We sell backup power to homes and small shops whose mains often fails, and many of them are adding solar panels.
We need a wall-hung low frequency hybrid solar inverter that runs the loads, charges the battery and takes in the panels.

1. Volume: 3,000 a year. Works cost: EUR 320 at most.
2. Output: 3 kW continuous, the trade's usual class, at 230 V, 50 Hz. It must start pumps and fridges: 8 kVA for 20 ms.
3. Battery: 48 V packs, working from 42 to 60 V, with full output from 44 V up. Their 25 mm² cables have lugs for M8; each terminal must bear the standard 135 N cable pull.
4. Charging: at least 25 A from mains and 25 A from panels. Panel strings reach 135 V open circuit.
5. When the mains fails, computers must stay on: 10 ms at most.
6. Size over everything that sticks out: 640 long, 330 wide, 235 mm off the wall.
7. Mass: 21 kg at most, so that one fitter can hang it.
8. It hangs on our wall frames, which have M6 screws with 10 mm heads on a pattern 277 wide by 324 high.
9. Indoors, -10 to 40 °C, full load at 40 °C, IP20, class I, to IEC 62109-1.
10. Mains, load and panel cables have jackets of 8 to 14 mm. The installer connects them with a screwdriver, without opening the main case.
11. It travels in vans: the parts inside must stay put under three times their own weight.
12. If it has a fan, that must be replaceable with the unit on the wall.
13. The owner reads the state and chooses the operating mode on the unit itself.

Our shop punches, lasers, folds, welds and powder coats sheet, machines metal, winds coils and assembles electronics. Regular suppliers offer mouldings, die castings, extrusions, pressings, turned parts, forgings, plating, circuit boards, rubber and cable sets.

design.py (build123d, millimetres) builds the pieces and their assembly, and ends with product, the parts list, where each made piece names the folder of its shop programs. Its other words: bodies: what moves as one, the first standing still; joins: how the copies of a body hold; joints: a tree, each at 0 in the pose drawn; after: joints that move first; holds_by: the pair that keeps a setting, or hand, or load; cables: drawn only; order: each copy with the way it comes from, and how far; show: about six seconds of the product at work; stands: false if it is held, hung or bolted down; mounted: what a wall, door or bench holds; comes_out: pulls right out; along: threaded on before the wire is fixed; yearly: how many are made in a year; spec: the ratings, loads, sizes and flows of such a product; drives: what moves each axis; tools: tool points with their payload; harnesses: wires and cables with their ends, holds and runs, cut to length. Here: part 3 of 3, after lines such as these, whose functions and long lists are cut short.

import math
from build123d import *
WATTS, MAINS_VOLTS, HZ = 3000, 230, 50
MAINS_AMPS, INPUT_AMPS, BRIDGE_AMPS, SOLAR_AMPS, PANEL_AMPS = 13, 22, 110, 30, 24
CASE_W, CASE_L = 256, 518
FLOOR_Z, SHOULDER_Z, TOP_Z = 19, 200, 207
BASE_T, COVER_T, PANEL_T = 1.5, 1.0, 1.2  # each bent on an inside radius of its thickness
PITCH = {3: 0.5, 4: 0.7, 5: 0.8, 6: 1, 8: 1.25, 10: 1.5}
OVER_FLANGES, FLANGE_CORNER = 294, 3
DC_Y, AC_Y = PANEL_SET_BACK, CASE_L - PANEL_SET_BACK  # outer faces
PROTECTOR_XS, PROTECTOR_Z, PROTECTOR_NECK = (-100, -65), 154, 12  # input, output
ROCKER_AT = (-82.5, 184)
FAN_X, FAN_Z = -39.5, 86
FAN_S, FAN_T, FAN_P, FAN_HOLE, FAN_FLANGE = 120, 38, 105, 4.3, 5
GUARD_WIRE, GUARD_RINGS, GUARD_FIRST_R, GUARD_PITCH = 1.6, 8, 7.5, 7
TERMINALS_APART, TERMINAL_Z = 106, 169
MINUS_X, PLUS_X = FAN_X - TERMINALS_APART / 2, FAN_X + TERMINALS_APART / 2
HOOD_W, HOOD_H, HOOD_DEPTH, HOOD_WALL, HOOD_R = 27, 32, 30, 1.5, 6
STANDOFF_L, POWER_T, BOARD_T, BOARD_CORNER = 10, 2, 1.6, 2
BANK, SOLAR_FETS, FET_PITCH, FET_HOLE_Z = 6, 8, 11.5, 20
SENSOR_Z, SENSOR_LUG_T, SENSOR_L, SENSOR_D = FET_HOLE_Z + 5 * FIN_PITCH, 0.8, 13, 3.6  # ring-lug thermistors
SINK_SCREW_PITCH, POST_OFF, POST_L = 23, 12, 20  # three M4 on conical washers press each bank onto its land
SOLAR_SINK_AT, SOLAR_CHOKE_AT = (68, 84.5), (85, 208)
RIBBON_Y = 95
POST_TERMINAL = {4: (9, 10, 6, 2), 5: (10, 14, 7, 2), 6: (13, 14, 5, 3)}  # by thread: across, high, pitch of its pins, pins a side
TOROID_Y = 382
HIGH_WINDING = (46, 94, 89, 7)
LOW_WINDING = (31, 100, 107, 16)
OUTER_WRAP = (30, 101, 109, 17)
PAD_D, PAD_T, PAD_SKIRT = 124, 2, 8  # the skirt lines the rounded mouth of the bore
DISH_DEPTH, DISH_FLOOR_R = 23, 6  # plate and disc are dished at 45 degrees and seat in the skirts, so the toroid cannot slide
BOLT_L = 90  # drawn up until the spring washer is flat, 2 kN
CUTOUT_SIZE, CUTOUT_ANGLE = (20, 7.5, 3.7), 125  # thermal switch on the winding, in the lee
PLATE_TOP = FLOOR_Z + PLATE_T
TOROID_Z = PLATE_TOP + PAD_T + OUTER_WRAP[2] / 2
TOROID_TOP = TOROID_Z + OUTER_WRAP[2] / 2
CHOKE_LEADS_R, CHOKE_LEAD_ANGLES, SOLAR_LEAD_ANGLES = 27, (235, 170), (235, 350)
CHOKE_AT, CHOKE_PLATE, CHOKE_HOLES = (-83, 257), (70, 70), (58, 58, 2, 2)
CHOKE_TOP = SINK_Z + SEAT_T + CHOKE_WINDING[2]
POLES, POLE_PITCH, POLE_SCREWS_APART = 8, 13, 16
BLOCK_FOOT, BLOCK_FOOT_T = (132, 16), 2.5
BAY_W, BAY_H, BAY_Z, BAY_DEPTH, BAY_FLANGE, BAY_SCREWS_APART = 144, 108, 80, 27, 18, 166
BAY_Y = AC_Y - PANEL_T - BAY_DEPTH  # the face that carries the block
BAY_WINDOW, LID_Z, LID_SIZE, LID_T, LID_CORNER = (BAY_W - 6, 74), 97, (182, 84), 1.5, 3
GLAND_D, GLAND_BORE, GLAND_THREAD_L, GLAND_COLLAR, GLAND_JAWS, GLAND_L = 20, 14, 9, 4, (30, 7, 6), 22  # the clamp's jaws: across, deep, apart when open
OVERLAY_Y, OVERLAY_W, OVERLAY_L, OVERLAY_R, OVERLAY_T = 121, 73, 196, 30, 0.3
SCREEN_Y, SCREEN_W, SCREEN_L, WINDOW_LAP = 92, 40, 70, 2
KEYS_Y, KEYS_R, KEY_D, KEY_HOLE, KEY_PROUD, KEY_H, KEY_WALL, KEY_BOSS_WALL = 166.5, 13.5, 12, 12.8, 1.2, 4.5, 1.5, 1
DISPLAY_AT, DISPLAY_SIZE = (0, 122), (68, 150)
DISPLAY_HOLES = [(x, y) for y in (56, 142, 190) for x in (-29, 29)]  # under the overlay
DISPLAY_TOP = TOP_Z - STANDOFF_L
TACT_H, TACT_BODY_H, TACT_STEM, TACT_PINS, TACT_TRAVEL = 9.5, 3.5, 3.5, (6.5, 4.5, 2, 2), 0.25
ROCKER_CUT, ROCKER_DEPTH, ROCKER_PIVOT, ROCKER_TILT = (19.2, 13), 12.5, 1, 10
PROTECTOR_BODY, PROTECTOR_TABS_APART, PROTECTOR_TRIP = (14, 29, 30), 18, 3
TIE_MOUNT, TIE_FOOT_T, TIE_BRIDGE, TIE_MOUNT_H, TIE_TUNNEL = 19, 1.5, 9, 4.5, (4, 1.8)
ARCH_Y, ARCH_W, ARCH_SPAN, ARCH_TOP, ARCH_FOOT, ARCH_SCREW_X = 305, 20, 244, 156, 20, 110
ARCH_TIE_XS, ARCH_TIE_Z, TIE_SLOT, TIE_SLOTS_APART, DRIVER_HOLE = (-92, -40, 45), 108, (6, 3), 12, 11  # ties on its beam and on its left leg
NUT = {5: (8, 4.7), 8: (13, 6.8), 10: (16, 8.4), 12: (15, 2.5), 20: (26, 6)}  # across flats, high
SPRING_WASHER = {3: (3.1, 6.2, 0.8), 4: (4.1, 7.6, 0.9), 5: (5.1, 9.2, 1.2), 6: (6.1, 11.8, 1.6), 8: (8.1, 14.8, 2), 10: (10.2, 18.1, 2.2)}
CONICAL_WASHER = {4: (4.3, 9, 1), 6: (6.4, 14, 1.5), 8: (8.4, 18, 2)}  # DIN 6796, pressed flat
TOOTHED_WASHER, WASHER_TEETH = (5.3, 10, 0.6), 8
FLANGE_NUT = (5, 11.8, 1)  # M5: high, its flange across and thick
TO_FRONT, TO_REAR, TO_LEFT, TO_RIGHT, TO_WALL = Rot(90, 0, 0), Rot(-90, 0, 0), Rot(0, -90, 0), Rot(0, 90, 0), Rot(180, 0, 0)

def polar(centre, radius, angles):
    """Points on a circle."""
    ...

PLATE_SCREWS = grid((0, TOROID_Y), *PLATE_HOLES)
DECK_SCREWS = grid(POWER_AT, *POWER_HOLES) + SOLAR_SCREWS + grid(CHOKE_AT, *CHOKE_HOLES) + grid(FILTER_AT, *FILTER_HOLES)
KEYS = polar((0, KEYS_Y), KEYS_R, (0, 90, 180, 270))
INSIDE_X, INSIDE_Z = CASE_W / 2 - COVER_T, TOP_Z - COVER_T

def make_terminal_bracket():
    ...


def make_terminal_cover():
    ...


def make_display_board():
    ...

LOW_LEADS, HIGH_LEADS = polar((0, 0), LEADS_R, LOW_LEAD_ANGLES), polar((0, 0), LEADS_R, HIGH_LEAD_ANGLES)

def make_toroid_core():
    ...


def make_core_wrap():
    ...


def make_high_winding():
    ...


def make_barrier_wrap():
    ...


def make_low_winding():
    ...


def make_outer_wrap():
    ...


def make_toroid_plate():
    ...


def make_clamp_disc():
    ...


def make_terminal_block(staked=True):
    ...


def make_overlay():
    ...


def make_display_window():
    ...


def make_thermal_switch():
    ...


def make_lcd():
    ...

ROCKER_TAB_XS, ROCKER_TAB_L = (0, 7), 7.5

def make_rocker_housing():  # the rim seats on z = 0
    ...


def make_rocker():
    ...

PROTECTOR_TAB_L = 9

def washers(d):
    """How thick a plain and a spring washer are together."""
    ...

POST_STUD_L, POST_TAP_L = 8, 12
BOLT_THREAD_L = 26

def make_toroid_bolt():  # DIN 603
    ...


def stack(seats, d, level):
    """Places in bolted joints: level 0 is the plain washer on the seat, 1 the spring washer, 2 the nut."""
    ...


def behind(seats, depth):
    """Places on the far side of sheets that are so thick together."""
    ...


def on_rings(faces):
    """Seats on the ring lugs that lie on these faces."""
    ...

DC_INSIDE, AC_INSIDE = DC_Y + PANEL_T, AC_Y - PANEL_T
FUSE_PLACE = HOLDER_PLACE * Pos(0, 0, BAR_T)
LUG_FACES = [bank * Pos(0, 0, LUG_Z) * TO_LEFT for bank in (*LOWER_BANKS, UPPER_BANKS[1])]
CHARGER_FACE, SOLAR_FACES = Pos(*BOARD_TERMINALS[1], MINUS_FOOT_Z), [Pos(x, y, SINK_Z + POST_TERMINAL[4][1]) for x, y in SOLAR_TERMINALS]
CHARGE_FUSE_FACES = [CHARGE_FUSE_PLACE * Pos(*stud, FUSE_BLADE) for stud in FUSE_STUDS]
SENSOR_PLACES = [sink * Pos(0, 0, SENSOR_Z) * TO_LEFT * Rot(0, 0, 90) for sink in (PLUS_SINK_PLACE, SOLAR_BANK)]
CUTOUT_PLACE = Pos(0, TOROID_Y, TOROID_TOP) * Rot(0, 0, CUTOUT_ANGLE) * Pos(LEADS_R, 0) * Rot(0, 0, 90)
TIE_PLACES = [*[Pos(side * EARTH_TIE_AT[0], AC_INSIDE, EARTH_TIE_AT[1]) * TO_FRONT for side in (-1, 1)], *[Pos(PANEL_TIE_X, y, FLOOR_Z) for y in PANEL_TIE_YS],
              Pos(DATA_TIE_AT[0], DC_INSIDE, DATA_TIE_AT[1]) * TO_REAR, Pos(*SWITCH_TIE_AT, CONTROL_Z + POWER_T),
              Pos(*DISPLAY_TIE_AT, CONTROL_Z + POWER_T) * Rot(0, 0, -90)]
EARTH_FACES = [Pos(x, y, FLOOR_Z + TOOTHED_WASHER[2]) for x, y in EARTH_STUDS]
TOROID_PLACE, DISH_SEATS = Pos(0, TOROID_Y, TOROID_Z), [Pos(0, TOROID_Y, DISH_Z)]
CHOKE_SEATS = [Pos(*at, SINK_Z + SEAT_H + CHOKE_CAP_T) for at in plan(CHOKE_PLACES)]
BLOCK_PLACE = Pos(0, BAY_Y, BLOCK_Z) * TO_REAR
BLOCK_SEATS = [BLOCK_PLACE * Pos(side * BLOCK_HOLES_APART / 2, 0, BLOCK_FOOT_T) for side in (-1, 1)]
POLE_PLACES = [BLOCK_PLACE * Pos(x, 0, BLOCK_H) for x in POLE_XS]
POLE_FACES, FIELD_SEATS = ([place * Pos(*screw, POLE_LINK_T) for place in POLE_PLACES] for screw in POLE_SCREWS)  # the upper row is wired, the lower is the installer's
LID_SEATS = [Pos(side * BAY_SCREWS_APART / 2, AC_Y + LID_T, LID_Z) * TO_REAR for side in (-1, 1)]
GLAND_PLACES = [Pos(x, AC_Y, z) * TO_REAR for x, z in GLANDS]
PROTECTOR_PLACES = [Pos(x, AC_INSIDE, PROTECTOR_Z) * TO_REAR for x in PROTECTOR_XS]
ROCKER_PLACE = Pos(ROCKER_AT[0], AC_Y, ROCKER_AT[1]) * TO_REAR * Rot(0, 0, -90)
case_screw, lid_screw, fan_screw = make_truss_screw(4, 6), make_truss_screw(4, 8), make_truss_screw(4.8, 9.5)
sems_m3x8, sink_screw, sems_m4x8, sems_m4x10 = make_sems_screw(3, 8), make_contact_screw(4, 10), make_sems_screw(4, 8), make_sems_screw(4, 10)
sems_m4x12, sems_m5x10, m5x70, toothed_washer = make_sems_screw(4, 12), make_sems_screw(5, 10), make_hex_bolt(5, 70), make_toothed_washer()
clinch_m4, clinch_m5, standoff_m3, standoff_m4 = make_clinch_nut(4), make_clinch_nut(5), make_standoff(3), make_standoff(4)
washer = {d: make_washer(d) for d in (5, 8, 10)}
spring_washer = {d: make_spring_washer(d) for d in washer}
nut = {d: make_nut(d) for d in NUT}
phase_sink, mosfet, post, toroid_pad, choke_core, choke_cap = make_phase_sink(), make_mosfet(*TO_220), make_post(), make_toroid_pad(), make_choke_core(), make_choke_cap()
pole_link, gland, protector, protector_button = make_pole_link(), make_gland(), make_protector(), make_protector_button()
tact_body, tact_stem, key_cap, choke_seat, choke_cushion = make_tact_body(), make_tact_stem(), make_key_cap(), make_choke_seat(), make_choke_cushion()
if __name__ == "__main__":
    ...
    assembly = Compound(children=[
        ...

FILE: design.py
        *[place * nut[5] for place in stack(CHOKE_SEATS, 5, 2)],  # Choke nut

        Pos(0, TOROID_Y, FLOOR_Z) * make_toroid_plate(),  # Toroid plate-1
        *[Pos(x, y, PLATE_TOP) * sems_m5x10 for x, y in PLATE_SCREWS],  # Plate screw
        *[Pos(x, y, FLOOR_Z - BASE_T) * TO_WALL * clinch_m5 for x, y in PLATE_SCREWS],  # Plate nut
        TOROID_PLACE * make_toroid_core(),  # Toroid core-1
        TOROID_PLACE * make_core_wrap(),  # Core wrap-1
        TOROID_PLACE * make_high_winding(),  # High winding-1
        TOROID_PLACE * make_barrier_wrap(),  # Barrier wrap-1
        TOROID_PLACE * make_low_winding(),  # Low winding-1
        TOROID_PLACE * make_outer_wrap(),  # Outer wrap-1
        CUTOUT_PLACE * make_thermal_switch(),  # Thermal switch-1
        *[TOROID_PLACE * Rot(turn, 0, 0) * Pos(0, 0, PLATE_TOP - TOROID_Z) * toroid_pad for turn in (0, 180)],  # Toroid pad
        Pos(0, TOROID_Y, TOROID_TOP + PAD_T) * make_clamp_disc(),  # Clamp disc-1
        Pos(0, TOROID_Y, FLOOR_Z + DISH_DEPTH) * TO_WALL * make_toroid_bolt(),  # Toroid bolt-1
        *[place * washer[10] for place in stack(DISH_SEATS, 10, 0)],  # Toroid washer
        *[place * spring_washer[10] for place in stack(DISH_SEATS, 10, 1)],  # Toroid lock washer
        *[place * nut[10] for place in stack(DISH_SEATS, 10, 2)],  # Toroid nut

        Pos(0, BAY_Y, BAY_Z) * TO_REAR * make_terminal_bracket(),  # Terminal bracket-1
        *[place * clinch_m4 for place in behind(BLOCK_SEATS, BLOCK_FOOT_T + PANEL_T) + behind(LID_SEATS, LID_T + 2 * PANEL_T)],  # Bracket nut
        BLOCK_PLACE * make_terminal_block(),  # Terminal block-1
        *[seat * sems_m4x10 for seat in BLOCK_SEATS],  # Block screw
        *[place * pole_link for place in POLE_PLACES],  # Pole link
        *[seat * sems_m4x8 for seat in on_rings(POLE_FACES) + FIELD_SEATS],  # Pole screw
        Pos(0, AC_Y, LID_Z) * TO_REAR * make_terminal_cover(),  # Terminal cover-1
        *[place * gland for place in GLAND_PLACES],  # Cable gland
        *[place * nut[GLAND_D] for place in behind(GLAND_PLACES, PANEL_T)],  # Gland nut
        *[seat * lid_screw for seat in LID_SEATS],  # Terminal cover screw
        PROTECTOR_PLACES[0] * protector,  # Input protector-1
        PROTECTOR_PLACES[0] * protector_button,  # Input reset button-1
        PROTECTOR_PLACES[1] * protector,  # Output protector-1
        PROTECTOR_PLACES[1] * protector_button,  # Output reset button-1
        *[place * Pos(0, 0, PANEL_T) * nut[PROTECTOR_NECK] for place in PROTECTOR_PLACES],  # Protector nut
        ROCKER_PLACE * make_rocker_housing(),  # Power switch-1
        ROCKER_PLACE * make_rocker(),  # Power rocker-1

        Pos(0, OVERLAY_Y, TOP_Z) * make_overlay(),  # Overlay-1
        Pos(0, SCREEN_Y, INSIDE_Z) * make_display_window(),  # Display window-1
        *[Pos(x, y, TOP_Z) * TO_WALL * standoff_m3 for x, y in DISPLAY_HOLES],  # Display standoff
        Pos(*DISPLAY_AT, DISPLAY_TOP - BOARD_T) * make_display_board(),  # Display board-1
        *[Pos(x, y, DISPLAY_TOP - BOARD_T) * TO_WALL * sems_m3x8 for x, y in DISPLAY_HOLES],  # Display screw
        Pos(0, SCREEN_Y, DISPLAY_TOP) * make_lcd(),  # LCD-1
        *[Pos(x, y, DISPLAY_TOP) * tact_body for x, y in KEYS],  # Key switch
        *[Pos(x, y, DISPLAY_TOP) * tact_stem for x, y in KEYS],  # Key stem
        *[Pos(x, y, TOP_Z + KEY_PROUD) * key_cap for x, y in KEYS],  # Key cap
    ])


# ---------------------------------------------------------------- product
def copies(name, last, first=1):
    return [f"{name}-{k}" for k in range(first, last + 1)]


def made(folder, material, finish, **more):
    return {"folder": folder, "material": material, "finish": finish, **more}


def unit(name, material, finish, grams, **more):
    return {"bought": name, "material": material, "finish": finish, "grams": grams, **more}


def thread(male, d, start, end, pitch=None):
    return {"male": male, "d": d, "pitch": pitch or PITCH[d], "from": [0, 0, start], "to": [0, 0, end]}


def lock_washer(d, grams):
    return unit("spring lock washer M{}, DIN 127 B, {} x {} x {}".format(d, *SPRING_WASHER[d]), "zinc steel", "zinc steel", grams)


def sems_screw(d, length, grams):
    return unit(f"pan head screw M{d} x {length} with captive spring and plain washer, GB/T 9074", "zinc steel", "zinc steel", grams, threads=[thread(True, d, 0, washers(d) - length)])


def contact_screw(head, d, length, grams):
    """Its washer keeps a joint that carries current tight as it warms and settles."""
    return unit(f"{head} head screw M{d} x {length}, class 8.8, with captive conical spring washer, DIN 6900-5", "zinc steel", "zinc steel", grams,
                threads=[thread(True, d, 0, CONICAL_WASHER[d][2] - length)])


def earthing_screw(length, grams):
    """Its serrations cut through the paint, and so earth the sheet that it holds."""
    return unit(f"truss head screw M4 x {length}, cross recess, serrated under the head", "steel", "nickel", grams, threads=[thread(True, 4, 0, -length)])


def screw_terminal(d, amps, grams):
    return unit(f"solder-in board power terminal M{d}, {amps} A", "brass", "tin", grams, threads=[thread(False, d, POST_TERMINAL[d][1], 0)])


def put(names, way, travel=30):
    return {"put": [names] if isinstance(names, str) else names, "from": way, "travel": travel}


def bolted(joint, last, first, way):
    """The three steps of a joint with a plain washer, a spring washer and a nut."""
    return [put(copies(f"{joint} {part}", last, first), way, 20) for part in ("washer", "lock washer", "nut")]


def wound(*names):
    return [{"put": [name], "in_place": "wound"} for name in names]


def bank_steps(name, first, screw, way, count=BANK):
    """MOSFETs go onto a sink's flat face, then their screws."""
    return [put(copies(name, first + count - 1, first), way), put(copies("MOSFET screw", screw + count - 1, screw), way)]


ABOVE, BELOW, FRONT, REAR, LEFT, RIGHT = [0, 0, 1], [0, 0, -1], [0, -1, 0], [0, 1, 0], [-1, 0, 0], [1, 0, 0]
BLACK_PAINT, GREY_PAINT, BLACK, RED = "#232224 paint", "#d8d8d8 paint", "#202020 plastic", "#cf2a42 plastic"
FAN = "brushless fan motor with seven-blade axial impeller, 120 x 120 x 38, 12 V 6.6 W, 185 m3/h"
TACT = "tactile switch 6 x 6 x 9.5, through-hole, 1.6 N"
ROCKER = "snap-in rocker switch, unmarked, for a 19.2 x 13 cut-out, 1-pole, 250 V 6 A"
PROTECTOR = "push-to-reset thermal circuit breaker 250 V {} A, M12 x 1 neck"
NECK_THREAD = [thread(True, PROTECTOR_NECK, 0, 7, 1)]
RINGS = [f"Guard ring {k}" for k in range(1, GUARD_RINGS + 1)]
TOROID_LAYERS = ["Toroid core-1", "Core wrap-1", "High winding-1", "Barrier wrap-1", "Low winding-1", "Outer wrap-1"]
BASE_NUTS = copies("Plate nut", 4) + copies("Panel nut", 4) + copies("Arch nut", 2)
STANDARD = {
    "ISO4017 M5x70": ["Choke screw"],
    "ISO4032 M5": ["Choke nut", "Fuse nut"], "ISO7089 M5": ["Choke washer", "Fuse washer"], "ISO7089 M10": ["Toroid washer"],
    "CLINCH M4": ["Cover nut", "Panel nut", "Arch nut", "Bracket nut"], "CLINCH M5": ["Plate nut"],
    "STANDOFF M3x10": ["Display standoff"], "STANDOFF M4x10": ["Base standoff"], "STUD M5x10": ["Earth stud"]}


def end(on, by, at, out, **more):
    return {"on": on, "by": by, "at": list(at), "out": out, **more}


def pole_end(number):
    """A ring on the upper screw of a field terminal."""
    return end(f"Pole link-{number}", "ring M4", POLE_FACES[number - 1].position, ABOVE, row=REAR)


def heading(place, way):
    """A piece's own direction, in the case."""
    return [round(v, 3) for v in (place * Pos(*way)).position - place.position]


def unit_leads(on, place, at):
    """The pair of leads that leaves a small unit along its x."""
    return end(on, "lead", (place * Pos(*at)).position, heading(place, RIGHT), row=heading(place, REAR), pitch=1.4)


def tie(number, across):
    """A tie round a bundle that lies on its mount."""
    place = TIE_PLACES[number - 1]
    return {"tie": f"Tie mount-{number}", "at": list((place * Pos(0, 0, TIE_MOUNT_H + across / 2)).position), "along": heading(place, REAR)}


def arch_tie(number, across):
    """A tie round a bundle that lies on the wire arch's beam."""
    return {"tie": "Wire arch-1", "at": [ARCH_TIE_XS[number - 1], ARCH_Y, ARCH_TOP + across / 2], "along": FRONT}


def socket(board, reference, **more):
    """A connector or wire pad of a board."""
    return {"board": f"{board} board-1", "ref": reference, **more}


def tab(number):
    """A mains tab of the control board. All mains receptacles are fully insulated, and latch in their tab's hole."""
    return socket("Control", f"J{number}", by="spade 6.3")


def lead(name, after, start, finish, wire, amps, *way, net=None):
    """A harness of one wire."""
    return {"name": name, "after": after, "ends": {"a": start, "b": finish}, "runs": [["a", *way, "b"]], "wires": [[net or name.upper().replace(" ", "_"), "a.1", "b.1", wire, amps]]}


DISPLAY_WIRES = [("+5V", "red"), ("GND", "black"), ("CS", "white"), ("CLK", "yellow"), ("DATA", "green"), ("LATCH", "blue"), ("KEYS", "orange")]
SOLAR_WIRES = [("TO_SOLAR", "white"), ("FROM_SOLAR", "yellow"), ("SUN", "orange")]  # after their return, which ends at the control board's optocouplers
RIBBON_NETS = ["HIGH_B", "PHASE_B", "LOW_B", "GND", "LOW_A", "GND", "HIGH_A", "PHASE_A", "GND", "SINK_TEMP", "GND", "BAT_AMPS", "GND", "+5V", "VBAT", "VBAT"]  # each gate beside its return
LOW_ENDS = [end("Low winding-1", "lead", (x, TOROID_Y + y, TOROID_Z + LOW_WINDING[2] / 2), ABOVE) for x, y in LOW_LEADS]
HIGH_ENDS = [end("High winding-1", "lead", (x, TOROID_Y + y, TOROID_Z + HIGH_WINDING[2] / 2), ABOVE) for x, y in HIGH_LEADS]
CHOKE_ENDS = [end("Choke winding-1", "lead", (x, y, CHOKE_TOP), out) for (x, y), out in zip(polar(CHOKE_AT, CHOKE_LEADS_R, CHOKE_LEAD_ANGLES), ([-3, -6, 1], [0, 1, 1]))]
COIL_ENDS = [end("Solar winding-1", "lead", (x, y, CHOKE_TOP), ABOVE) for x, y in polar(SOLAR_CHOKE_AT, CHOKE_LEADS_R, SOLAR_LEAD_ANGLES)]
SENSOR_ENDS = [unit_leads(name, place, (SENSOR_L, 0, (SENSOR_D + SENSOR_LUG_T) / 2)) for name, place in zip(copies("Thermistor", 2), SENSOR_PLACES)]
CUTOUT_END = unit_leads("Thermal switch-1", CUTOUT_PLACE, (CUTOUT_SIZE[0] / 2, 0, CUTOUT_SIZE[2] / 2))
CHARGER_END = end("Board terminal-2", "ring M6", CHARGER_FACE.position, RIGHT, row=ABOVE)
SOLAR_ENDS = [end(name, "ring M4", face.position, out, row=ABOVE) for name, face, out in zip(copies("Charger terminal", 3), SOLAR_FACES, (REAR, REAR, [-3, -1, 0]))]
CHARGE_FUSE_END = end("Charge fuse-1", "ring M5", CHARGE_FUSE_FACES[0].position, [-1, -2, 0], row=ABOVE, mm2=25)  # both charge leads end in narrow tube lugs, 25-5 and 10-4
LUG_ENDS = [end(sink, "ring M6", face.position, out, row=row) for sink, face, out, row in
            zip(("Phase heat sink-1", "Phase heat sink-2", "Plus heat sink-1"), LUG_FACES, ([0, 2, -1], REAR, [0, 1, -1]), (LEFT, LEFT, RIGHT))]
PROTECTOR_ENDS = [end(f"{side} protector-1", "spade 6.3", (place * Pos(0, k * PROTECTOR_TABS_APART / 2, -PROTECTOR_BODY[2] - PROTECTOR_TAB_L)).position, FRONT)
                  for side, place in zip(("Input", "Output"), PROTECTOR_PLACES) for k in (1, -1)]
ROCKER_END = end("Power switch-1", "spade 4.8", (ROCKER_PLACE * Pos(sum(ROCKER_TAB_XS) / 2, 0, -ROCKER_DEPTH - ROCKER_TAB_L)).position, FRONT, row=ABOVE, pitch=ROCKER_TAB_XS[1])

product = {
    "name": "Low frequency hybrid solar inverter, 3 kW, 48 V",
    "yearly": 3000,
    "stands": False, "mounted": ["Base-1"],  # screwed by its flanges to a wall or shelf
    "pieces": {
        "Base": made("base", "aluminium 5052-H32", BLACK_PAINT),
        "Cover": made("cover", "aluminium 5052-H32", GREY_PAINT),
        "DC panel": made("dc_panel", "steel DC01", BLACK_PAINT),  # it takes the pull of the battery cables
        "AC panel": made("ac_panel", "aluminium 5052-H32", BLACK_PAINT),
        "Terminal bracket": made("terminal_bracket", "aluminium 5052-H32", BLACK_PAINT),
        "Terminal cover": made("terminal_cover", "aluminium 5052-H32", BLACK_PAINT),
        "Wire arch": made("wire_arch", "aluminium 5052-H32", BLACK_PAINT),
        "Guard leg": made("guard_leg", "mild steel S235", "chrome"),
        **{name: made(name.lower().replace(" ", "_"), "mild steel S235", "chrome") for name in RINGS},
        "Black hood": made("hood", "PC-ABS V0", BLACK, flexible=True),  # only the two side walls spring, by half a millimetre over the nubs
        "Red hood": made("hood", "PC-ABS V0", RED, flexible=True),
        "Black terminal body": made("terminal_body", "PA6-GF30 V0", BLACK),
        "Red terminal body": made("terminal_body", "PA6-GF30 V0", RED),
        "Terminal bush": made("terminal_bush", "PA6-GF30 V0", BLACK),
        "Battery stud": made("battery_stud", "brass C360", "nickel"),
        "Stud sleeve": made("stud_sleeve", "brass C360", "tin"),
        "Minus link": made("minus_link", "copper ETP", "tin"),
        "Plus link": made("plus_link", "copper ETP", "tin"),
        "Fuse angle": made("fuse_angle", "copper ETP", "tin"),
        "Fuse holder": made("fuse_holder", "PBT-GF30 V0", BLACK),
        "Fuse stud": made("fuse_stud", "bolt steel 23MnB4", "zinc steel"),
        "Plus heat sink": made("plus_sink", "aluminium 6063-T6", "tin"),
        "Phase heat sink": made("phase_sink", "aluminium 6063-T6", "tin"),
        "Solar heat sink": made("solar_sink", "aluminium 6063-T6", "aluminium"),
        "Insulating sheet": made("insulating_sheet", "polyester film", "#d8c25a plastic"),
        "Power board": made("power_board", "FR4", "#17703a plastic"),
        "Control board": made("control_board", "FR4", "#17703a plastic"),
        "Filter board": made("filter_board", "FR4", "#17703a plastic"),
        "Solar board": made("solar_board", "FR4", "#17703a plastic"),
        "Display board": made("display_board", "FR4", "#17703a plastic"),
        "Choke plate": made("choke_plate", "G10 laminate", "#c9bd58 plastic"),
        "Choke cap": made("choke_cap", "G10 laminate", "#c9bd58 plastic"),
        "Choke cushion": made("choke_cushion", "foam", "#b5533c rubber"),  # the foam is firm silicone sponge, for 200 C
        "Choke seat": made("choke_seat", "PBT-GF30 V0", BLACK),
        "Choke core": made("choke_core", "powder core iron", "black plastic"),  # the powder is silicon-iron, of permeability 40
        "Choke winding": made("choke_winding", "copper winding", "copper"),
        "Solar winding": made("solar_winding", "copper winding", "copper"),
        "Toroid plate": made("toroid_plate", "steel DC01", "zinc steel"),
        "Toroid core": made("toroid_core", "grain-oriented electrical steel", "steel"),
        "Core wrap": made("core_wrap", "insulation winding", "white plastic"),
        "High winding": made("high_winding", "aluminium winding", "aluminium"),
        "Barrier wrap": made("barrier_wrap", "insulation winding", "white plastic"),
        "Low winding": made("low_winding", "aluminium winding", "aluminium"),
        "Outer wrap": made("outer_wrap", "insulation winding", "clear"),
        "Toroid pad": made("toroid_pad", "rubber EPDM", "black rubber"),
        "Clamp disc": made("clamp_disc", "steel DC01", BLACK_PAINT),
        "Terminal block": made("terminal_block", "PBT-GF30 V0", BLACK, set=True),
        "Pole link": made("pole_link", "brass C260", "nickel"),
        "Overlay": made("overlay", "polyester film", "#241e1e plastic"),
        "Display window": made("display_window", "PC", "clear"),
        "Key cap": made("key_cap", "ABS V0", "#dedede plastic"),
        "Fan frame": unit(FAN, "pbt, glass-filled", "black plastic", 180),
        "Fan rotor": unit(FAN, "pbt, glass-filled, on a steel ring magnet", "black plastic", 124),
        "Bridge MOSFET": unit("N-channel MOSFET 100 V 120 A 4.5 milliohm, TO-220, 2 W", "epoxy on copper", "black plastic", 2),
        "Solar MOSFET": unit("N-channel MOSFET 250 V 40 A 20 milliohm, insulated TO-220F, 5 W", "epoxy on copper", "black plastic", 2),  # the mean loss when hot; a high switch has 8 W
        "Board terminal": screw_terminal(6, 120, 15), "Fuse terminal": screw_terminal(5, 80, 9), "Charger terminal": screw_terminal(4, 50, 6),
        "Thermistor": unit("NTC thermistor 10k, insulated in a ring lug M3, with leads", "epoxy in tinned copper", "tin", 1),
        "Thermal switch": unit("bimetal thermal switch KSD9700, opens at 125 C, 250 V 5 A, insulated case, with leads", "pbt", "white plastic", 2),
        "Tie mount": unit("self-adhesive cable tie mount 19 x 19, nylon", "pa66", "white plastic", 0.9),

        "Battery fuse": unit("strip fuse 30, 125 A, 70 V DC, 2.5 kA", "copper in pa6", "#3c8a4a plastic", 6),
        "Charge fuse": unit("strip fuse 30, 40 A, 70 V DC, 2.5 kA", "copper in pa6", "#d9772b plastic", 5),
        "LCD": unit("segment LCD module with backlight and serial driver, 76 x 46, 5 V 0.2 W", "glass", "#1d3440 plastic", 35),
        "Key switch": unit(TACT, "pa6", "black plastic", 0.25),
        "Key stem": unit(TACT, "pom", "grey plastic", 0.09),
        "Power switch": unit(ROCKER, "pa66", "black plastic", 2.8),
        "Power rocker": unit(ROCKER, "pa66", "black plastic", 0.9),
        "Input protector": unit(PROTECTOR.format(25), "bakelite", "black plastic", 20, threads=NECK_THREAD),
        "Input reset button": unit(PROTECTOR.format(25), "pa66", "red plastic", 0.5),
        "Output protector": unit(PROTECTOR.format(16), "bakelite", "black plastic", 20, threads=NECK_THREAD),
        "Output reset button": unit(PROTECTOR.format(16), "pa66", "red plastic", 0.5),
        "Protector nut": unit("panel nut M12 x 1, 15 across flats", "brass", "nickel", 1.7, threads=[thread(False, PROTECTOR_NECK, 0, NUT[PROTECTOR_NECK][1], 1)]),
        "Cable gland": unit("cable gland M20 x 1.5 with two-screw clamp and dust disc, for cables of 8 to 14, nylon", "pa66", "black plastic", 15, threads=[thread(True, GLAND_D, 0, -GLAND_THREAD_L, 1.5)]),
        "Gland nut": unit("gland lock nut M20 x 1.5, 26 across flats, nylon", "pa66", "black plastic", 2, threads=[thread(False, GLAND_D, 0, NUT[GLAND_D][1], 1.5)]),
        "Nylon post": unit(f"male-female hexagon standoff M4 x {POST_L} + {POST_STUD_L}, 7 across flats, nylon", "pa66", "white plastic", 1,
                           threads=[thread(True, 4, 0, -POST_STUD_L), thread(False, 4, POST_L, POST_L - POST_TAP_L)]),
        "Toroid nut": unit("all-metal self-locking nut M10, DIN 980 V, class 8, zinc plated", "steel, class 8", "zinc steel", 10, threads=[thread(False, 10, 0, NUT[10][1])]),
        "Toroid bolt": unit(f"carriage bolt M10 x {BOLT_L}, DIN 603, class 4.6, zinc plated", "zinc steel", "zinc steel", 56, threads=[thread(True, 10, -BOLT_L, BOLT_THREAD_L - BOLT_L)]),
        "Cover screw": earthing_screw(6, 1.2), "Panel screw": earthing_screw(6, 1.2), "Arch screw": earthing_screw(6, 1.2), "Terminal cover screw": earthing_screw(8, 1.4),
        "Fan screw": unit("truss head tapping screw 4.8 x 9.5, cross recess", "steel", "nickel", 2.2, threads=[thread(True, 4.8, 0, -9.5, -1.6)]),  # through one flange, as the fan is sold to be held
        **{f"{joint} screw": sems_screw(3, 8, 1) for joint in ("MOSFET", "Thermistor", "Display")}, "Sink screw": contact_screw("pan", 4, 10, 2.2), "Post screw": sems_screw(4, 12, 2.6),
        "Pole screw": sems_screw(4, 8, 2.2), "Plate screw": sems_screw(5, 10, 3.9), "Fuse screw": sems_screw(5, 10, 3.9), "Power bolt": contact_screw("hexagon", 6, 16, 7),
        **{f"{joint} screw": sems_screw(4, 10, 2.4) for joint in ("Board", "Block", "Charger")},
        "Stud nut": {"bought": "ISO4032 M8", "material": "brass", "finish": "nickel"},
        "Link washer": unit("conical spring washer M8, DIN 6796, {} x {} x {}".format(*CONICAL_WASHER[8]), "zinc steel", "zinc steel", 3.1),
        "Disc spring": unit("disc spring DIN 2093 C, 25 x 12.2 x 0.7, 600 N", "spring steel 51CrV4", "phosphated, dark grey", 2.05, flexible=True),
        "Stud washer": {"bought": "ISO7089 M8", "material": "brass", "finish": "nickel"},
        "Earth toothed washer": unit("toothed lock washer M5, DIN 6797 A, {} x {} x {}".format(*TOOTHED_WASHER), "zinc steel", "zinc steel", 0.2),
        "Earth nut": unit("serrated flange nut M5, class 8, zinc plated, DIN 6923", "steel, class 8", "zinc steel", 2.1, threads=[thread(False, 5, 0, FLANGE_NUT[0])]),
        "Choke lock washer": lock_washer(5, 0.4), "Fuse lock washer": lock_washer(5, 0.4), "Stud lock washer": lock_washer(8, 1.6), "Toroid lock washer": lock_washer(10, 2.7),
        **{name: {"bought": size} for size, names in STANDARD.items() for name in names}},
    "bodies": {
        "case": [], "rotor": ["Fan rotor-1"], "rocker": ["Power rocker-1"], "black hood": ["Black hood-1"], "red hood": ["Red hood-1"],
        "input button": ["Input reset button-1"], "output button": ["Output reset button-1"],
        **{f"key {k}": [f"Key stem-{k}", f"Key cap-{k}"] for k in range(1, 5)}},
    "joins": [
        *[[name, "Base-1", "press"] for name in copies("Base standoff", len(DECK_SCREWS)) + BASE_NUTS + copies("Earth stud", 3)],
        *[[name, "DC panel-1", "press"] for name in copies("Cover nut", 4)],
        *[[name, "AC panel-1", "press"] for name in copies("Cover nut", 8, 5)],
        *[[name, "Terminal bracket-1", "press"] for name in copies("Bracket nut", 4)],
        *[[name, "Cover-1", "press"] for name in copies("Display standoff", len(DISPLAY_HOLES))],
        *[["Fuse holder-1", name, "overmould"] for name in copies("Fuse stud", 2)],
        *[["Terminal block-1", name, "stake"] for name in copies("Pole link", POLES)],
        *[[f"Key cap-{k}", f"Key stem-{k}", "press"] for k in range(1, 5)],
        ["Terminal bracket-1", "AC panel-1", "weld"],  # short TIG seams
        *[[f"{name}-1", leg, "weld"] for name in RINGS for leg in copies("Guard leg", 2)],  # resistance welds at the crossings
        *[[name, "Power board-1", "solder"] for name in copies("Bridge MOSFET", 4 * BANK) + copies("Board terminal", 2)],
        *[[name, "Solar board-1", "solder"] for name in copies("Solar MOSFET", SOLAR_FETS) + copies("Charger terminal", 3) + copies("Fuse terminal", 2)],
        *[[name, "Display board-1", "solder"] for name in copies("Key switch", 4) + ["LCD-1"]],
        ["Overlay-1", "Cover-1", "glue"], ["Display window-1", "Overlay-1", "glue"], ["Insulating sheet-1", "Base-1", "glue"],  # self-adhesive films
        *[[name, sheet, "glue"] for name, sheet in zip(copies("Tie mount", 7), ("AC panel-1", "AC panel-1", "Base-1", "Base-1", "DC panel-1", "Control board-1", "Control board-1"))],
        ["Choke core-1", "Choke core-2", "glue"], ["Choke core-3", "Choke core-4", "glue"],  # epoxy, before winding
        ["Thermal switch-1", "Outer wrap-1", "glue"],  # heat-conducting silicone
        ["Power switch-1", "AC panel-1", "snap"]],
    "joints": [
        {"name": "fan", "type": "hinge", "on": "case", "moves": "rotor", "at": [FAN_X, DC_INSIDE + FAN_T, FAN_Z], "axis": FRONT},
        {"name": "power", "type": "hinge", "on": "case", "moves": "rocker", "at": [ROCKER_AT[0], AC_Y + ROCKER_PIVOT, ROCKER_AT[1]], "axis": RIGHT, "range": [0, 2 * ROCKER_TILT]},
        *[{"name": f"key {k}", "type": "slide", "on": "case", "moves": f"key {k}", "at": [x, y, DISPLAY_TOP + TACT_H], "axis": BELOW, "range": [0, TACT_TRAVEL]} for k, (x, y) in enumerate(KEYS, 1)],
        *[{"name": f"{side} trip", "type": "slide", "on": "case", "moves": f"{side} button", "at": [x, AC_Y, PROTECTOR_Z], "axis": REAR, "range": [0, PROTECTOR_TRIP]}
          for side, x in zip(("input", "output"), PROTECTOR_XS)],
        *[{"name": f"{colour.lower()} hood", "type": "slide", "on": "case", "moves": f"{colour.lower()} hood", "at": [x, DC_Y, TERMINAL_Z], "axis": FRONT, "range": [0, HOOD_DEPTH],
           "comes_out": True, "holds_by": [f"{colour} hood-1", f"{colour} terminal body-1"]} for colour, x in (("Black", MINUS_X), ("Red", PLUS_X))]],
    "drives": [{"joint": "fan", "by": ["Fan frame-1", "Fan rotor-1"], "rated": 0.012, "peak": 0.024, "speed": 2800 * 6, "brake": False}],
    # Supplies: the battery, 42 to 60 V and 74 A, by studs, links and the 125 A fuse to the bridge; mains, 230 V and 22 A, by the 25 A protector
    # to the control board's relays; the panels, to 150 V and 24 A, to the solar board, which makes its own 12 V and charges by a 40 A fuse and a lead
    # that bears the 125 A. The control board makes 12 V and 5 V from the battery (1 A fuse, gate ribbon) or from the mains (1 A fuse, 24 V module).
    # Loads: the bridge drives choke and low winding (27 V, 110 A); the high winding feeds the control board and from there the filter, by a 3.15 A fuse,
    # and the output (230 V, 13 A), by the 16 A protector. On battery a relay bonds the output's neutral to earth. The mains reach the high winding by a PTC, which a relay then bridges.
    # Fan (12 V, 0.55 A), display, rocker and the toroid's thermal switch hang on the control board. By day the solar board wakes it over an isolated link,
    # so that the fan also runs with the rocker off.
    # "after" is when a harness is laid: its ring lugs go on with their screws, and its wires are soldered into a board before that is fitted
    "harnesses": [
        lead("Choke lead", "Power bolt-6", LUG_ENDS[0], CHOKE_ENDS[0], "25 mm2 black silicone", BRIDGE_AMPS, 130, [-111, 165, 76], net="PHASE_A"),
        {"name": "Low leads", "after": "Power bolt-6",
         "ends": {"lug": LUG_ENDS[1], "choke": CHOKE_ENDS[1], "start": LOW_ENDS[1], "finish": LOW_ENDS[0], "crimp": {"by": "splice", "at": [-108, 345, 128], "along": [1, 4, 4]}},
         "holds": {"arch": {"tie": "Wire arch-1", "at": [BASE_T + 8 - ARCH_SPAN / 2, ARCH_Y, ARCH_TIE_Z], "along": REAR}},
         "runs": [["lug", 118, "arch"], ["choke", 55, "arch"], ["arch", 47, "crimp"], ["crimp", 104, "start"], ["arch", 158, "finish"]],
         "wires": [[net, f"{start}.1", f"{finish}.1", f"25 mm2 {colour} silicone", BRIDGE_AMPS] for net, start, finish, colour in
                   (("CHOKED", "choke", "crimp", "black"), ("CHOKED", "crimp", "start", "white"), ("PHASE_B", "lug", "finish", "white"))]},
        lead("Coil start", "Choke nut-2", COIL_ENDS[0], socket("Solar", "J3"), "6 mm2 white silicone", SOLAR_AMPS, 110, [60, 168, 100], net="SW"),
        lead("Coil finish", "Choke nut-2", COIL_ENDS[1], socket("Solar", "J4"), "6 mm2 white silicone", SOLAR_AMPS, 110, [113, 219, 100], net="OUT"),
        lead("Charge plus", "Power bolt-6", CHARGE_FUSE_END, LUG_ENDS[2], "25 mm2 red silicone", SOLAR_AMPS, 90, net="BAT_P"),
        lead("Charge minus", "Power bolt-6", {**SOLAR_ENDS[2], "mm2": 10}, CHARGER_END, "10 mm2 black silicone", SOLAR_AMPS, 47, net="GND"),
        *[{"name": f"{board} thermistor", "after": "Power bolt-6", "ends": {"a": sensor, "b": socket(board, reference)}, "runs": [["a", length, "b"]],
           "wires": [[net, "a.1", "b.1", "AWG26 black", 0.001], ["GND", "a.2", "b.2", "AWG26 black", 0.001]]}
          for sensor, (board, reference, net, length) in zip(SENSOR_ENDS, (("Power", "J7", "SINK_TEMP", 60), ("Solar", "J8", "TEMP", 70)))],
        {"name": "High leads", "after": "Earth nut-1",
         "ends": {"start": HIGH_ENDS[0], "finish": HIGH_ENDS[1], "line": tab(8), "neutral": tab(7),
                  "fline": socket("Filter", "J1"), "fneutral": socket("Filter", "J2"), "fused": tab(9), "return": tab(6)},
         "holds": {"arch": arch_tie(3, 9), "front": {"at": [26, 242, 160], "along": [-1, -6, 0]}, "low": {"at": [8, 232, 70], "along": [0, 1, 3]}},
         "runs": [{"via": ["start", 78, "arch"], "cover": "sleeve"}, {"via": ["finish", 90, "arch"], "cover": "sleeve"}, {"via": ["arch", 69, "front"], "cover": "ties"},
                  ["front", 42, "line"], ["front", 43, "neutral"], ["front", 44, "fused"], ["front", 50, "return"],
                  ["fline", 44, "low"], ["fneutral", 45, "low"], {"via": ["low", 115, [22, 265, 135], "front"], "cover": "twisted"}],
         "wires": [["INV_L", "start.1", "line.1", "AWG12 red 600 V silicone", MAINS_AMPS],  # lead-outs and their glass sleeves bear 180 C
                   ["N_OUT", "finish.1", "neutral.1", "AWG12 blue 600 V silicone", MAINS_AMPS],
                   ["FILTER_L", "fused.1", "fline.1", "AWG18 red 600 V", 2], ["N_OUT", "return.1", "fneutral.1", "AWG18 blue 600 V", 2]]},
        lead("Load line", "Earth nut-1", PROTECTOR_ENDS[2], pole_end(4), "AWG12 red 600 V", MAINS_AMPS, 115, [-45, 448, 146], [-15, 484, 151]),
        lead("Mains line", "Earth nut-1", pole_end(1), PROTECTOR_ENDS[0], "AWG10 brown 600 V", INPUT_AMPS, 130, [-48, 482, 143], [-60, 455, 130], [-85, 443, 137]),
        {"name": "Mains", "after": "Earth nut-1",
         "ends": {"lin": PROTECTOR_ENDS[1], "lout": PROTECTOR_ENDS[3], "nin": pole_end(2), "nout": pole_end(5), "bnin": tab(2), "blin": tab(3), "bnout": tab(4), "blout": tab(5),
                  "bond": tab(1), "earth": end("Earth stud-3", "ring M5", EARTH_FACES[2].position, REAR, row=ABOVE)},
         "holds": {"rear": {"at": [-45, 405, 168], "along": FRONT}, "arch": arch_tie(2, 11), "front": {"at": [-35, 250, 161], "along": FRONT}},
         "runs": [["lin", 90, "rear"], ["lout", 68, "rear"], ["nin", 125, "rear"], ["nout", 140, "rear"], {"via": ["rear", 105, "arch", 57, "front"], "cover": "ties"},
                  ["front", 56, "bnin"], ["front", 53, "blin"], ["front", 52, "bnout"], ["front", 58, "blout"], ["front", 60, "bond"], ["earth", 180, [-39, 272, 60], [-37, 280, 135], "front"]],
         "wires": [["L_IN", "lin.1", "blin.1", "AWG10 brown 600 V", INPUT_AMPS], ["N_IN", "nin.1", "bnin.1", "AWG10 blue 600 V", INPUT_AMPS],
                   ["L_OUT", "blout.1", "lout.1", "AWG12 red 600 V", MAINS_AMPS], ["N_OUT", "bnout.1", "nout.1", "AWG12 blue 600 V", MAINS_AMPS],
                   ["PE", "bond.1", "earth.1", "AWG12 green-yellow"]]},
        *[{"name": f"Earth {k}", "after": "Earth nut-1", "ends": {"a": pole_end(pole), "b": end(f"Earth stud-{k}", "ring M5", EARTH_FACES[k - 1].position, REAR, row=ABOVE)},
           "holds": {"panel": tie(k, 5)}, "runs": [["a", length, *way, "panel", 99, "b"]], "wires": [["PE", "a.1", "b.1", "AWG10 green-yellow"]]}
          for k, pole, length, way in ((1, 3, 155, [[-28, 485, 146], [-60, 478, 124], [-98, 500, 128]]), (2, 6, 130, [[66, 508, 150]]))],
        {"name": "Panels", "after": "Earth nut-1", "ends": {"plus": pole_end(7), "minus": pole_end(8), "bplus": SOLAR_ENDS[0], "bminus": SOLAR_ENDS[1]},
         "holds": {"pair": {"at": [78, 470, 130], "along": [2, -1, -3]}, "rear": tie(3, 10), "front": tie(4, 10)},
         "runs": [["plus", 85, [48, 484, 155], "pair"], ["minus", 69, [56, 487, 150], "pair"], {"via": ["pair", 140, "rear", 71, "front"], "cover": "ties"},
                  ["front", 67, "bplus"], ["front", 62, "bminus"]],
         "wires": [["PV_P", "plus.1", "bplus.1", "6 mm2 red 600 V", PANEL_AMPS], ["PV_N", "minus.1", "bminus.1", "6 mm2 black 600 V", PANEL_AMPS]]},
        {"name": "Gates", "after": "Earth nut-1", "ends": {"a": socket("Control", "J16", exit=RIGHT), "b": socket("Power", "J6", exit=RIGHT)}, "runs": [["a", 115, [50, RIBBON_Y, 88], "b"]],
         "cables": [{"kind": "ribbon 16-way", "from": "a", "to": "b", "amps": 0.5}]},
        {"name": "Fan", "after": "Earth nut-1",
         "ends": {"a": end("Fan frame-1", "lead", (FAN_X, DC_INSIDE + FAN_T - FAN_FLANGE / 2, FAN_Z + FAN_S / 2), ABOVE, row=RIGHT, pitch=1.6), "b": socket("Control", "J10")},
         "runs": [["a", 75, "b"]], "wires": [["+12V", "a.1", "b.1", "AWG24 red", 0.55], ["FAN", "a.2", "b.2", "AWG24 black", 0.55]]},
        {"name": "Switches", "after": "Earth nut-1", "ends": {"rocker": ROCKER_END, "cutout": CUTOUT_END, "on": socket("Control", "J11"), "hot": socket("Control", "J14")},
         "holds": {"rear": {"at": [-88, 390, 176], "along": FRONT}, "arch": arch_tie(1, 4.5), "board": tie(6, 4.5)},
         "runs": [{"via": way, "cover": "sleeve"} for way in (["rocker", 100, "rear", 95, "arch", 110, "board", 120, [-113, 150, 158], "on"], ["cutout", 80, "rear"], ["board", 125, [-104, 150, 156], "hot"])],
         "wires": [["WAKE", "rocker.1", "on.1", "AWG22 red", 0.001], ["ON", "rocker.2", "on.3", "AWG22 black", 0.001],
                   ["TOROID_HOT", "cutout.1", "hot.1", "AWG24 white silicone", 0.001], ["GND", "cutout.2", "hot.2", "AWG24 white silicone", 0.001]]},
        {"name": "Solar data", "after": "Earth nut-1", "ends": {"a": socket("Control", "J13"), "b": socket("Solar", "J7")}, "holds": {"panel": tie(5, 4)},  # pin to pin: either end fits either board
         "runs": [{"via": ["a", 148, [35, 66, 146], "panel", 80, "b"], "cover": "twisted"}],
         "wires": [[net, f"a.{k}", f"b.{k}", f"AWG24 {colour}", 0.015] for k, (net, colour) in enumerate([("SOLAR_RETURN>GND", "black"), *SOLAR_WIRES], 1)]},
        # The display is plugged from the battery end, with the cover 70 up. Beyond its tie the lead is too short to reach fan, links or mains fuses
        {"name": "Display", "after": "Earth nut-1", "ends": {"a": socket("Control", "J12"), "b": socket("Display", "J1")}, "holds": {"board": tie(7, 4)},
         "runs": [{"via": ["a", 122, [-85, 108, 150], "board", 130, [14, 121, 152], "b"], "cover": "sleeve"}],
         "wires": [[net, f"a.{k}", f"b.{k}", f"AWG26 {colour}", 0.1] for k, (net, colour) in enumerate(DISPLAY_WIRES, 1)]}],
    "order": [
        {"put": ["Base-1"]},
        # Clinch fasteners are pressed into bare sheet, and bracket and guard are welded, before they are coated
        put(copies("Base standoff", len(DECK_SCREWS)) + BASE_NUTS + copies("Earth stud", 3), BELOW), put(copies("Tie mount", 4, 3), ABOVE),
        {"group": "toroid", "steps": [{"put": TOROID_LAYERS[:1]}, *wound(*TOROID_LAYERS[1:]), put("Thermal switch-1", ABOVE)]},
        {"group": "transformer", "steps": [
            {"put": ["Toroid plate-1"]}, put("Toroid bolt-1", BELOW, 140), put("Toroid pad-1", ABOVE, 140), put("@toroid", ABOVE, 140), put("Toroid pad-2", ABOVE),
            put("Clamp disc-1", ABOVE), put("Toroid washer-1", ABOVE), put("Toroid lock washer-1", ABOVE), put("Toroid nut-1", ABOVE)]},
        put("@transformer", ABOVE), put(copies("Plate screw", 4), ABOVE),
        {"group": "lower bank 1", "steps": [{"put": ["Phase heat sink-1"]}, *bank_steps("Bridge MOSFET", 1, 1, LEFT)]},
        {"group": "lower bank 2", "steps": [{"put": ["Phase heat sink-2"]}, *bank_steps("Bridge MOSFET", BANK + 1, BANK + 1, LEFT)]},
        {"group": "upper banks", "steps": [{"put": ["Plus heat sink-1"]}, *bank_steps("Bridge MOSFET", 2 * BANK + 1, 2 * BANK + 1, RIGHT, 2 * BANK), put("Thermistor-1", RIGHT), put("Thermistor screw-1", RIGHT)]},
        {"group": "bridge", "steps": [
            {"put": ["Power board-1"]}, put(copies("Board terminal", 2), ABOVE), put("@lower bank 1", ABOVE), put("@lower bank 2", ABOVE, 90), put("@upper banks", ABOVE, 90),
            put(copies("Sink screw", 12), BELOW)]},
        put("Insulating sheet-1", ABOVE), put("@bridge", ABOVE, 120), put(copies("Board screw", 6), ABOVE),
        {"group": "choke ring", "steps": [{"put": ["Choke core-1"]}, put("Choke core-2", ABOVE), *wound("Choke winding-1")]},
        {"group": "choke", "steps": [{"put": ["Choke plate-1"]}, put("Choke seat-1", ABOVE), put("@choke ring", ABOVE, 60), put("Choke cushion-1", ABOVE), put("Choke cap-1", ABOVE),
                                     put("Choke screw-1", BELOW, 80), *bolted("Choke", 1, 1, ABOVE)]},
        {"group": "solar bank", "steps": [{"put": ["Solar heat sink-1"]}, *bank_steps("Solar MOSFET", 1, 4 * BANK + 1, LEFT, SOLAR_FETS), put("Thermistor-2", LEFT), put("Thermistor screw-2", LEFT)]},
        {"group": "solar ring", "steps": [{"put": ["Choke core-3"]}, put("Choke core-4", ABOVE), *wound("Solar winding-1")]},
        {"group": "solar charger", "steps": [
            {"put": ["Solar board-1"]}, put(copies("Charger terminal", 3) + copies("Fuse terminal", 2), ABOVE), put("@solar bank", ABOVE), put(copies("Sink screw", 15, 13), BELOW),
            put("Choke seat-2", ABOVE), put("@solar ring", ABOVE, 90), put("Choke cushion-2", ABOVE), put("Choke cap-2", ABOVE), put("Choke screw-2", BELOW, 80), *bolted("Choke", 2, 2, ABOVE)]},
        put("@choke", ABOVE, 120), put("Filter board-1", ABOVE, 120), put("@solar charger", ABOVE, 120), put(copies("Board screw", len(DECK_SCREWS), 7), ABOVE),
        {"group": "guard", "steps": [{"put": ["Guard leg-1"]}, put([f"{name}-1" for name in RINGS], REAR), put("Guard leg-2", FRONT)]},
        {"group": "fused link", "steps": [
            {"put": copies("Fuse stud", 2)}, put("Fuse holder-1", FRONT),  # it is moulded round them, not pushed on
            put(["Plus link-1", "Fuse angle-1"], REAR, 50), put("Battery fuse-1", REAR), *bolted("Fuse", 2, 1, REAR)]},
        {"group": "battery end", "steps": [
            {"put": ["DC panel-1"]}, put(copies("Cover nut", 2), BELOW, 10), put("Cover nut-3", RIGHT, 10), put("Cover nut-4", LEFT, 10),
            put(["Fan frame-1", "Fan rotor-1"], REAR, 50), put("@guard", FRONT), put(copies("Fan screw", 4), FRONT), put("Tie mount-5", REAR),
            put(["Black terminal body-1", "Red terminal body-1"], FRONT), put(copies("Terminal bush", 2), REAR), put(copies("Battery stud", 2), FRONT, 50),
            put(copies("Disc spring", 2), REAR), put(copies("Stud sleeve", 2), REAR, 40), put("Minus link-1", REAR, 50), put("@fused link", REAR, 50),
            put(copies("Link washer", 2), REAR, 20), put(copies("Stud nut", 4, 3), REAR, 20), *bolted("Stud", 2, 1, FRONT)]},
        put("@battery end", ABOVE, 120), put(copies("Panel screw", 2), ABOVE),
        {"group": "terminal bay", "steps": [{"put": ["Terminal bracket-1"]}, put(copies("Bracket nut", 4), FRONT, 10)]},
        {"group": "terminal block", "steps": [{"put": ["Terminal block-1"]}, put(copies("Pole link", POLES), REAR)]},  # the pegs get their heads only then
        {"group": "AC end", "steps": [
            {"put": ["AC panel-1"]}, put(copies("Cover nut", 6, 5), BELOW, 10), put("Cover nut-7", RIGHT, 10), put("Cover nut-8", LEFT, 10),
            put("@terminal bay", FRONT), put(copies("Cable gland", 3), REAR), {"put": copies("Gland nut", 3), "path": [[0, -10, 0], [0, 0, 50], [0, 40, 0]]},
            put("@terminal block", REAR, 40), put(copies("Block screw", 2), REAR),
            put(["Input protector-1", "Input reset button-1"], FRONT), put(["Output protector-1", "Output reset button-1"], FRONT), put(copies("Protector nut", 2), REAR),
            put(["Power switch-1", "Power rocker-1"], REAR), put(copies("Tie mount", 2), FRONT)]},
        put("@AC end", ABOVE, 120), put(copies("Panel screw", 4, 3), ABOVE), put("Wire arch-1", ABOVE, 150), put(copies("Arch screw", 2), ABOVE),
        put("Charge fuse-1", ABOVE), put(copies("Fuse screw", 2), ABOVE), put(copies("Charger screw", 3), ABOVE),
        put(copies("Power bolt", 3), ABOVE, 20), put(copies("Power bolt", 5, 4), LEFT), put("Power bolt-6", RIGHT),
        put(copies("Nylon post", 4), ABOVE), put("Control board-1", ABOVE, 100), put(copies("Post screw", 4), ABOVE), put(copies("Tie mount", 7, 6), ABOVE),
        put(copies("Pole screw", 2 * POLES), REAR), put(copies("Earth toothed washer", 3), ABOVE), put(copies("Earth nut", 3), ABOVE),
        {"group": "display", "steps": [
            {"put": ["Display board-1"]}, put("LCD-1", ABOVE), *[put([f"Key switch-{k}", f"Key stem-{k}"], ABOVE) for k in range(1, 5)], put(copies("Key cap", 4), ABOVE)]},
        {"group": "overlay", "steps": [{"put": ["Overlay-1"]}, put("Display window-1", BELOW)]},
        {"group": "cover", "steps": [
            {"put": ["Cover-1"]}, put(copies("Display standoff", len(DISPLAY_HOLES)), ABOVE), put("@display", BELOW, 200), put(copies("Display screw", len(DISPLAY_HOLES)), BELOW),
            put("@overlay", ABOVE)]},
        put("@cover", ABOVE, 200), put(["Cover screw-1", "Cover screw-2", "Cover screw-5", "Cover screw-6"], ABOVE), put(["Cover screw-3", "Cover screw-7"], LEFT), put(["Cover screw-4", "Cover screw-8"], RIGHT),
        put("Terminal cover-1", REAR), put(copies("Terminal cover screw", 2), REAR), put(["Black hood-1", "Red hood-1"], FRONT, 40)],
    "show": [
        {"move": {"black hood": HOOD_DEPTH, "red hood": HOOD_DEPTH}, "seconds": 0.8}, {"move": {"black hood": 0, "red hood": 0}, "seconds": 0.8},
        {"move": {"power": 2 * ROCKER_TILT}, "seconds": 0.3}, {"light": True, "seconds": 0.3},
        *[{"move": {f"key {k}": travel}, "seconds": 0.15} for k in range(1, 5) for travel in (TACT_TRAVEL, 0)],
        {"move": {"fan": 2880}, "seconds": 3, "steady": True}],
    "spec": {
        "size": [CASE_L + 37, OVER_FLANGES, TOP_Z],  # over hoods and buttons; the glands stand 14 further out
        "grams": 21000,
        "volts": MAINS_VOLTS, "watts": WATTS, "amps": MAINS_AMPS, "hz": HZ, "ka": 1, "bil_kv": 4, "watts_lost": 305, "cooling": "AF", "ip": 20,  # the loss with inverter and solar charger both at full load
        "loads": [*[{"on": stud, "newtons": 135, "way": LEFT} for stud in copies("Battery stud", 2)],  # the pull test of a 25 mm2 cable
                  {"on": "Outer wrap-1", "newtons": 490, "way": FRONT, "at": [0, TOROID_Y + OUTER_WRAP[1], TOROID_Z]}],  # four times the toroid's weight, hung on a wall
        "swap": {"pull": ABOVE, "grip": "Base-1", "release": "wall screws", "live": False, "tools": True},
        "mates": [["Battery stud-1", "stud M8"], ["Battery stud-2", "stud M8"], ["Battery fuse-1", "strip fuse 30"], ["Charge fuse-1", "strip fuse 30"],
                  ["Fuse holder-1", "strip holder 30", list(FUSE_PLACE.position), REAR], ["AC panel-1", "gland hole M20"], ["DC panel-1", "holes 105"]]},
}
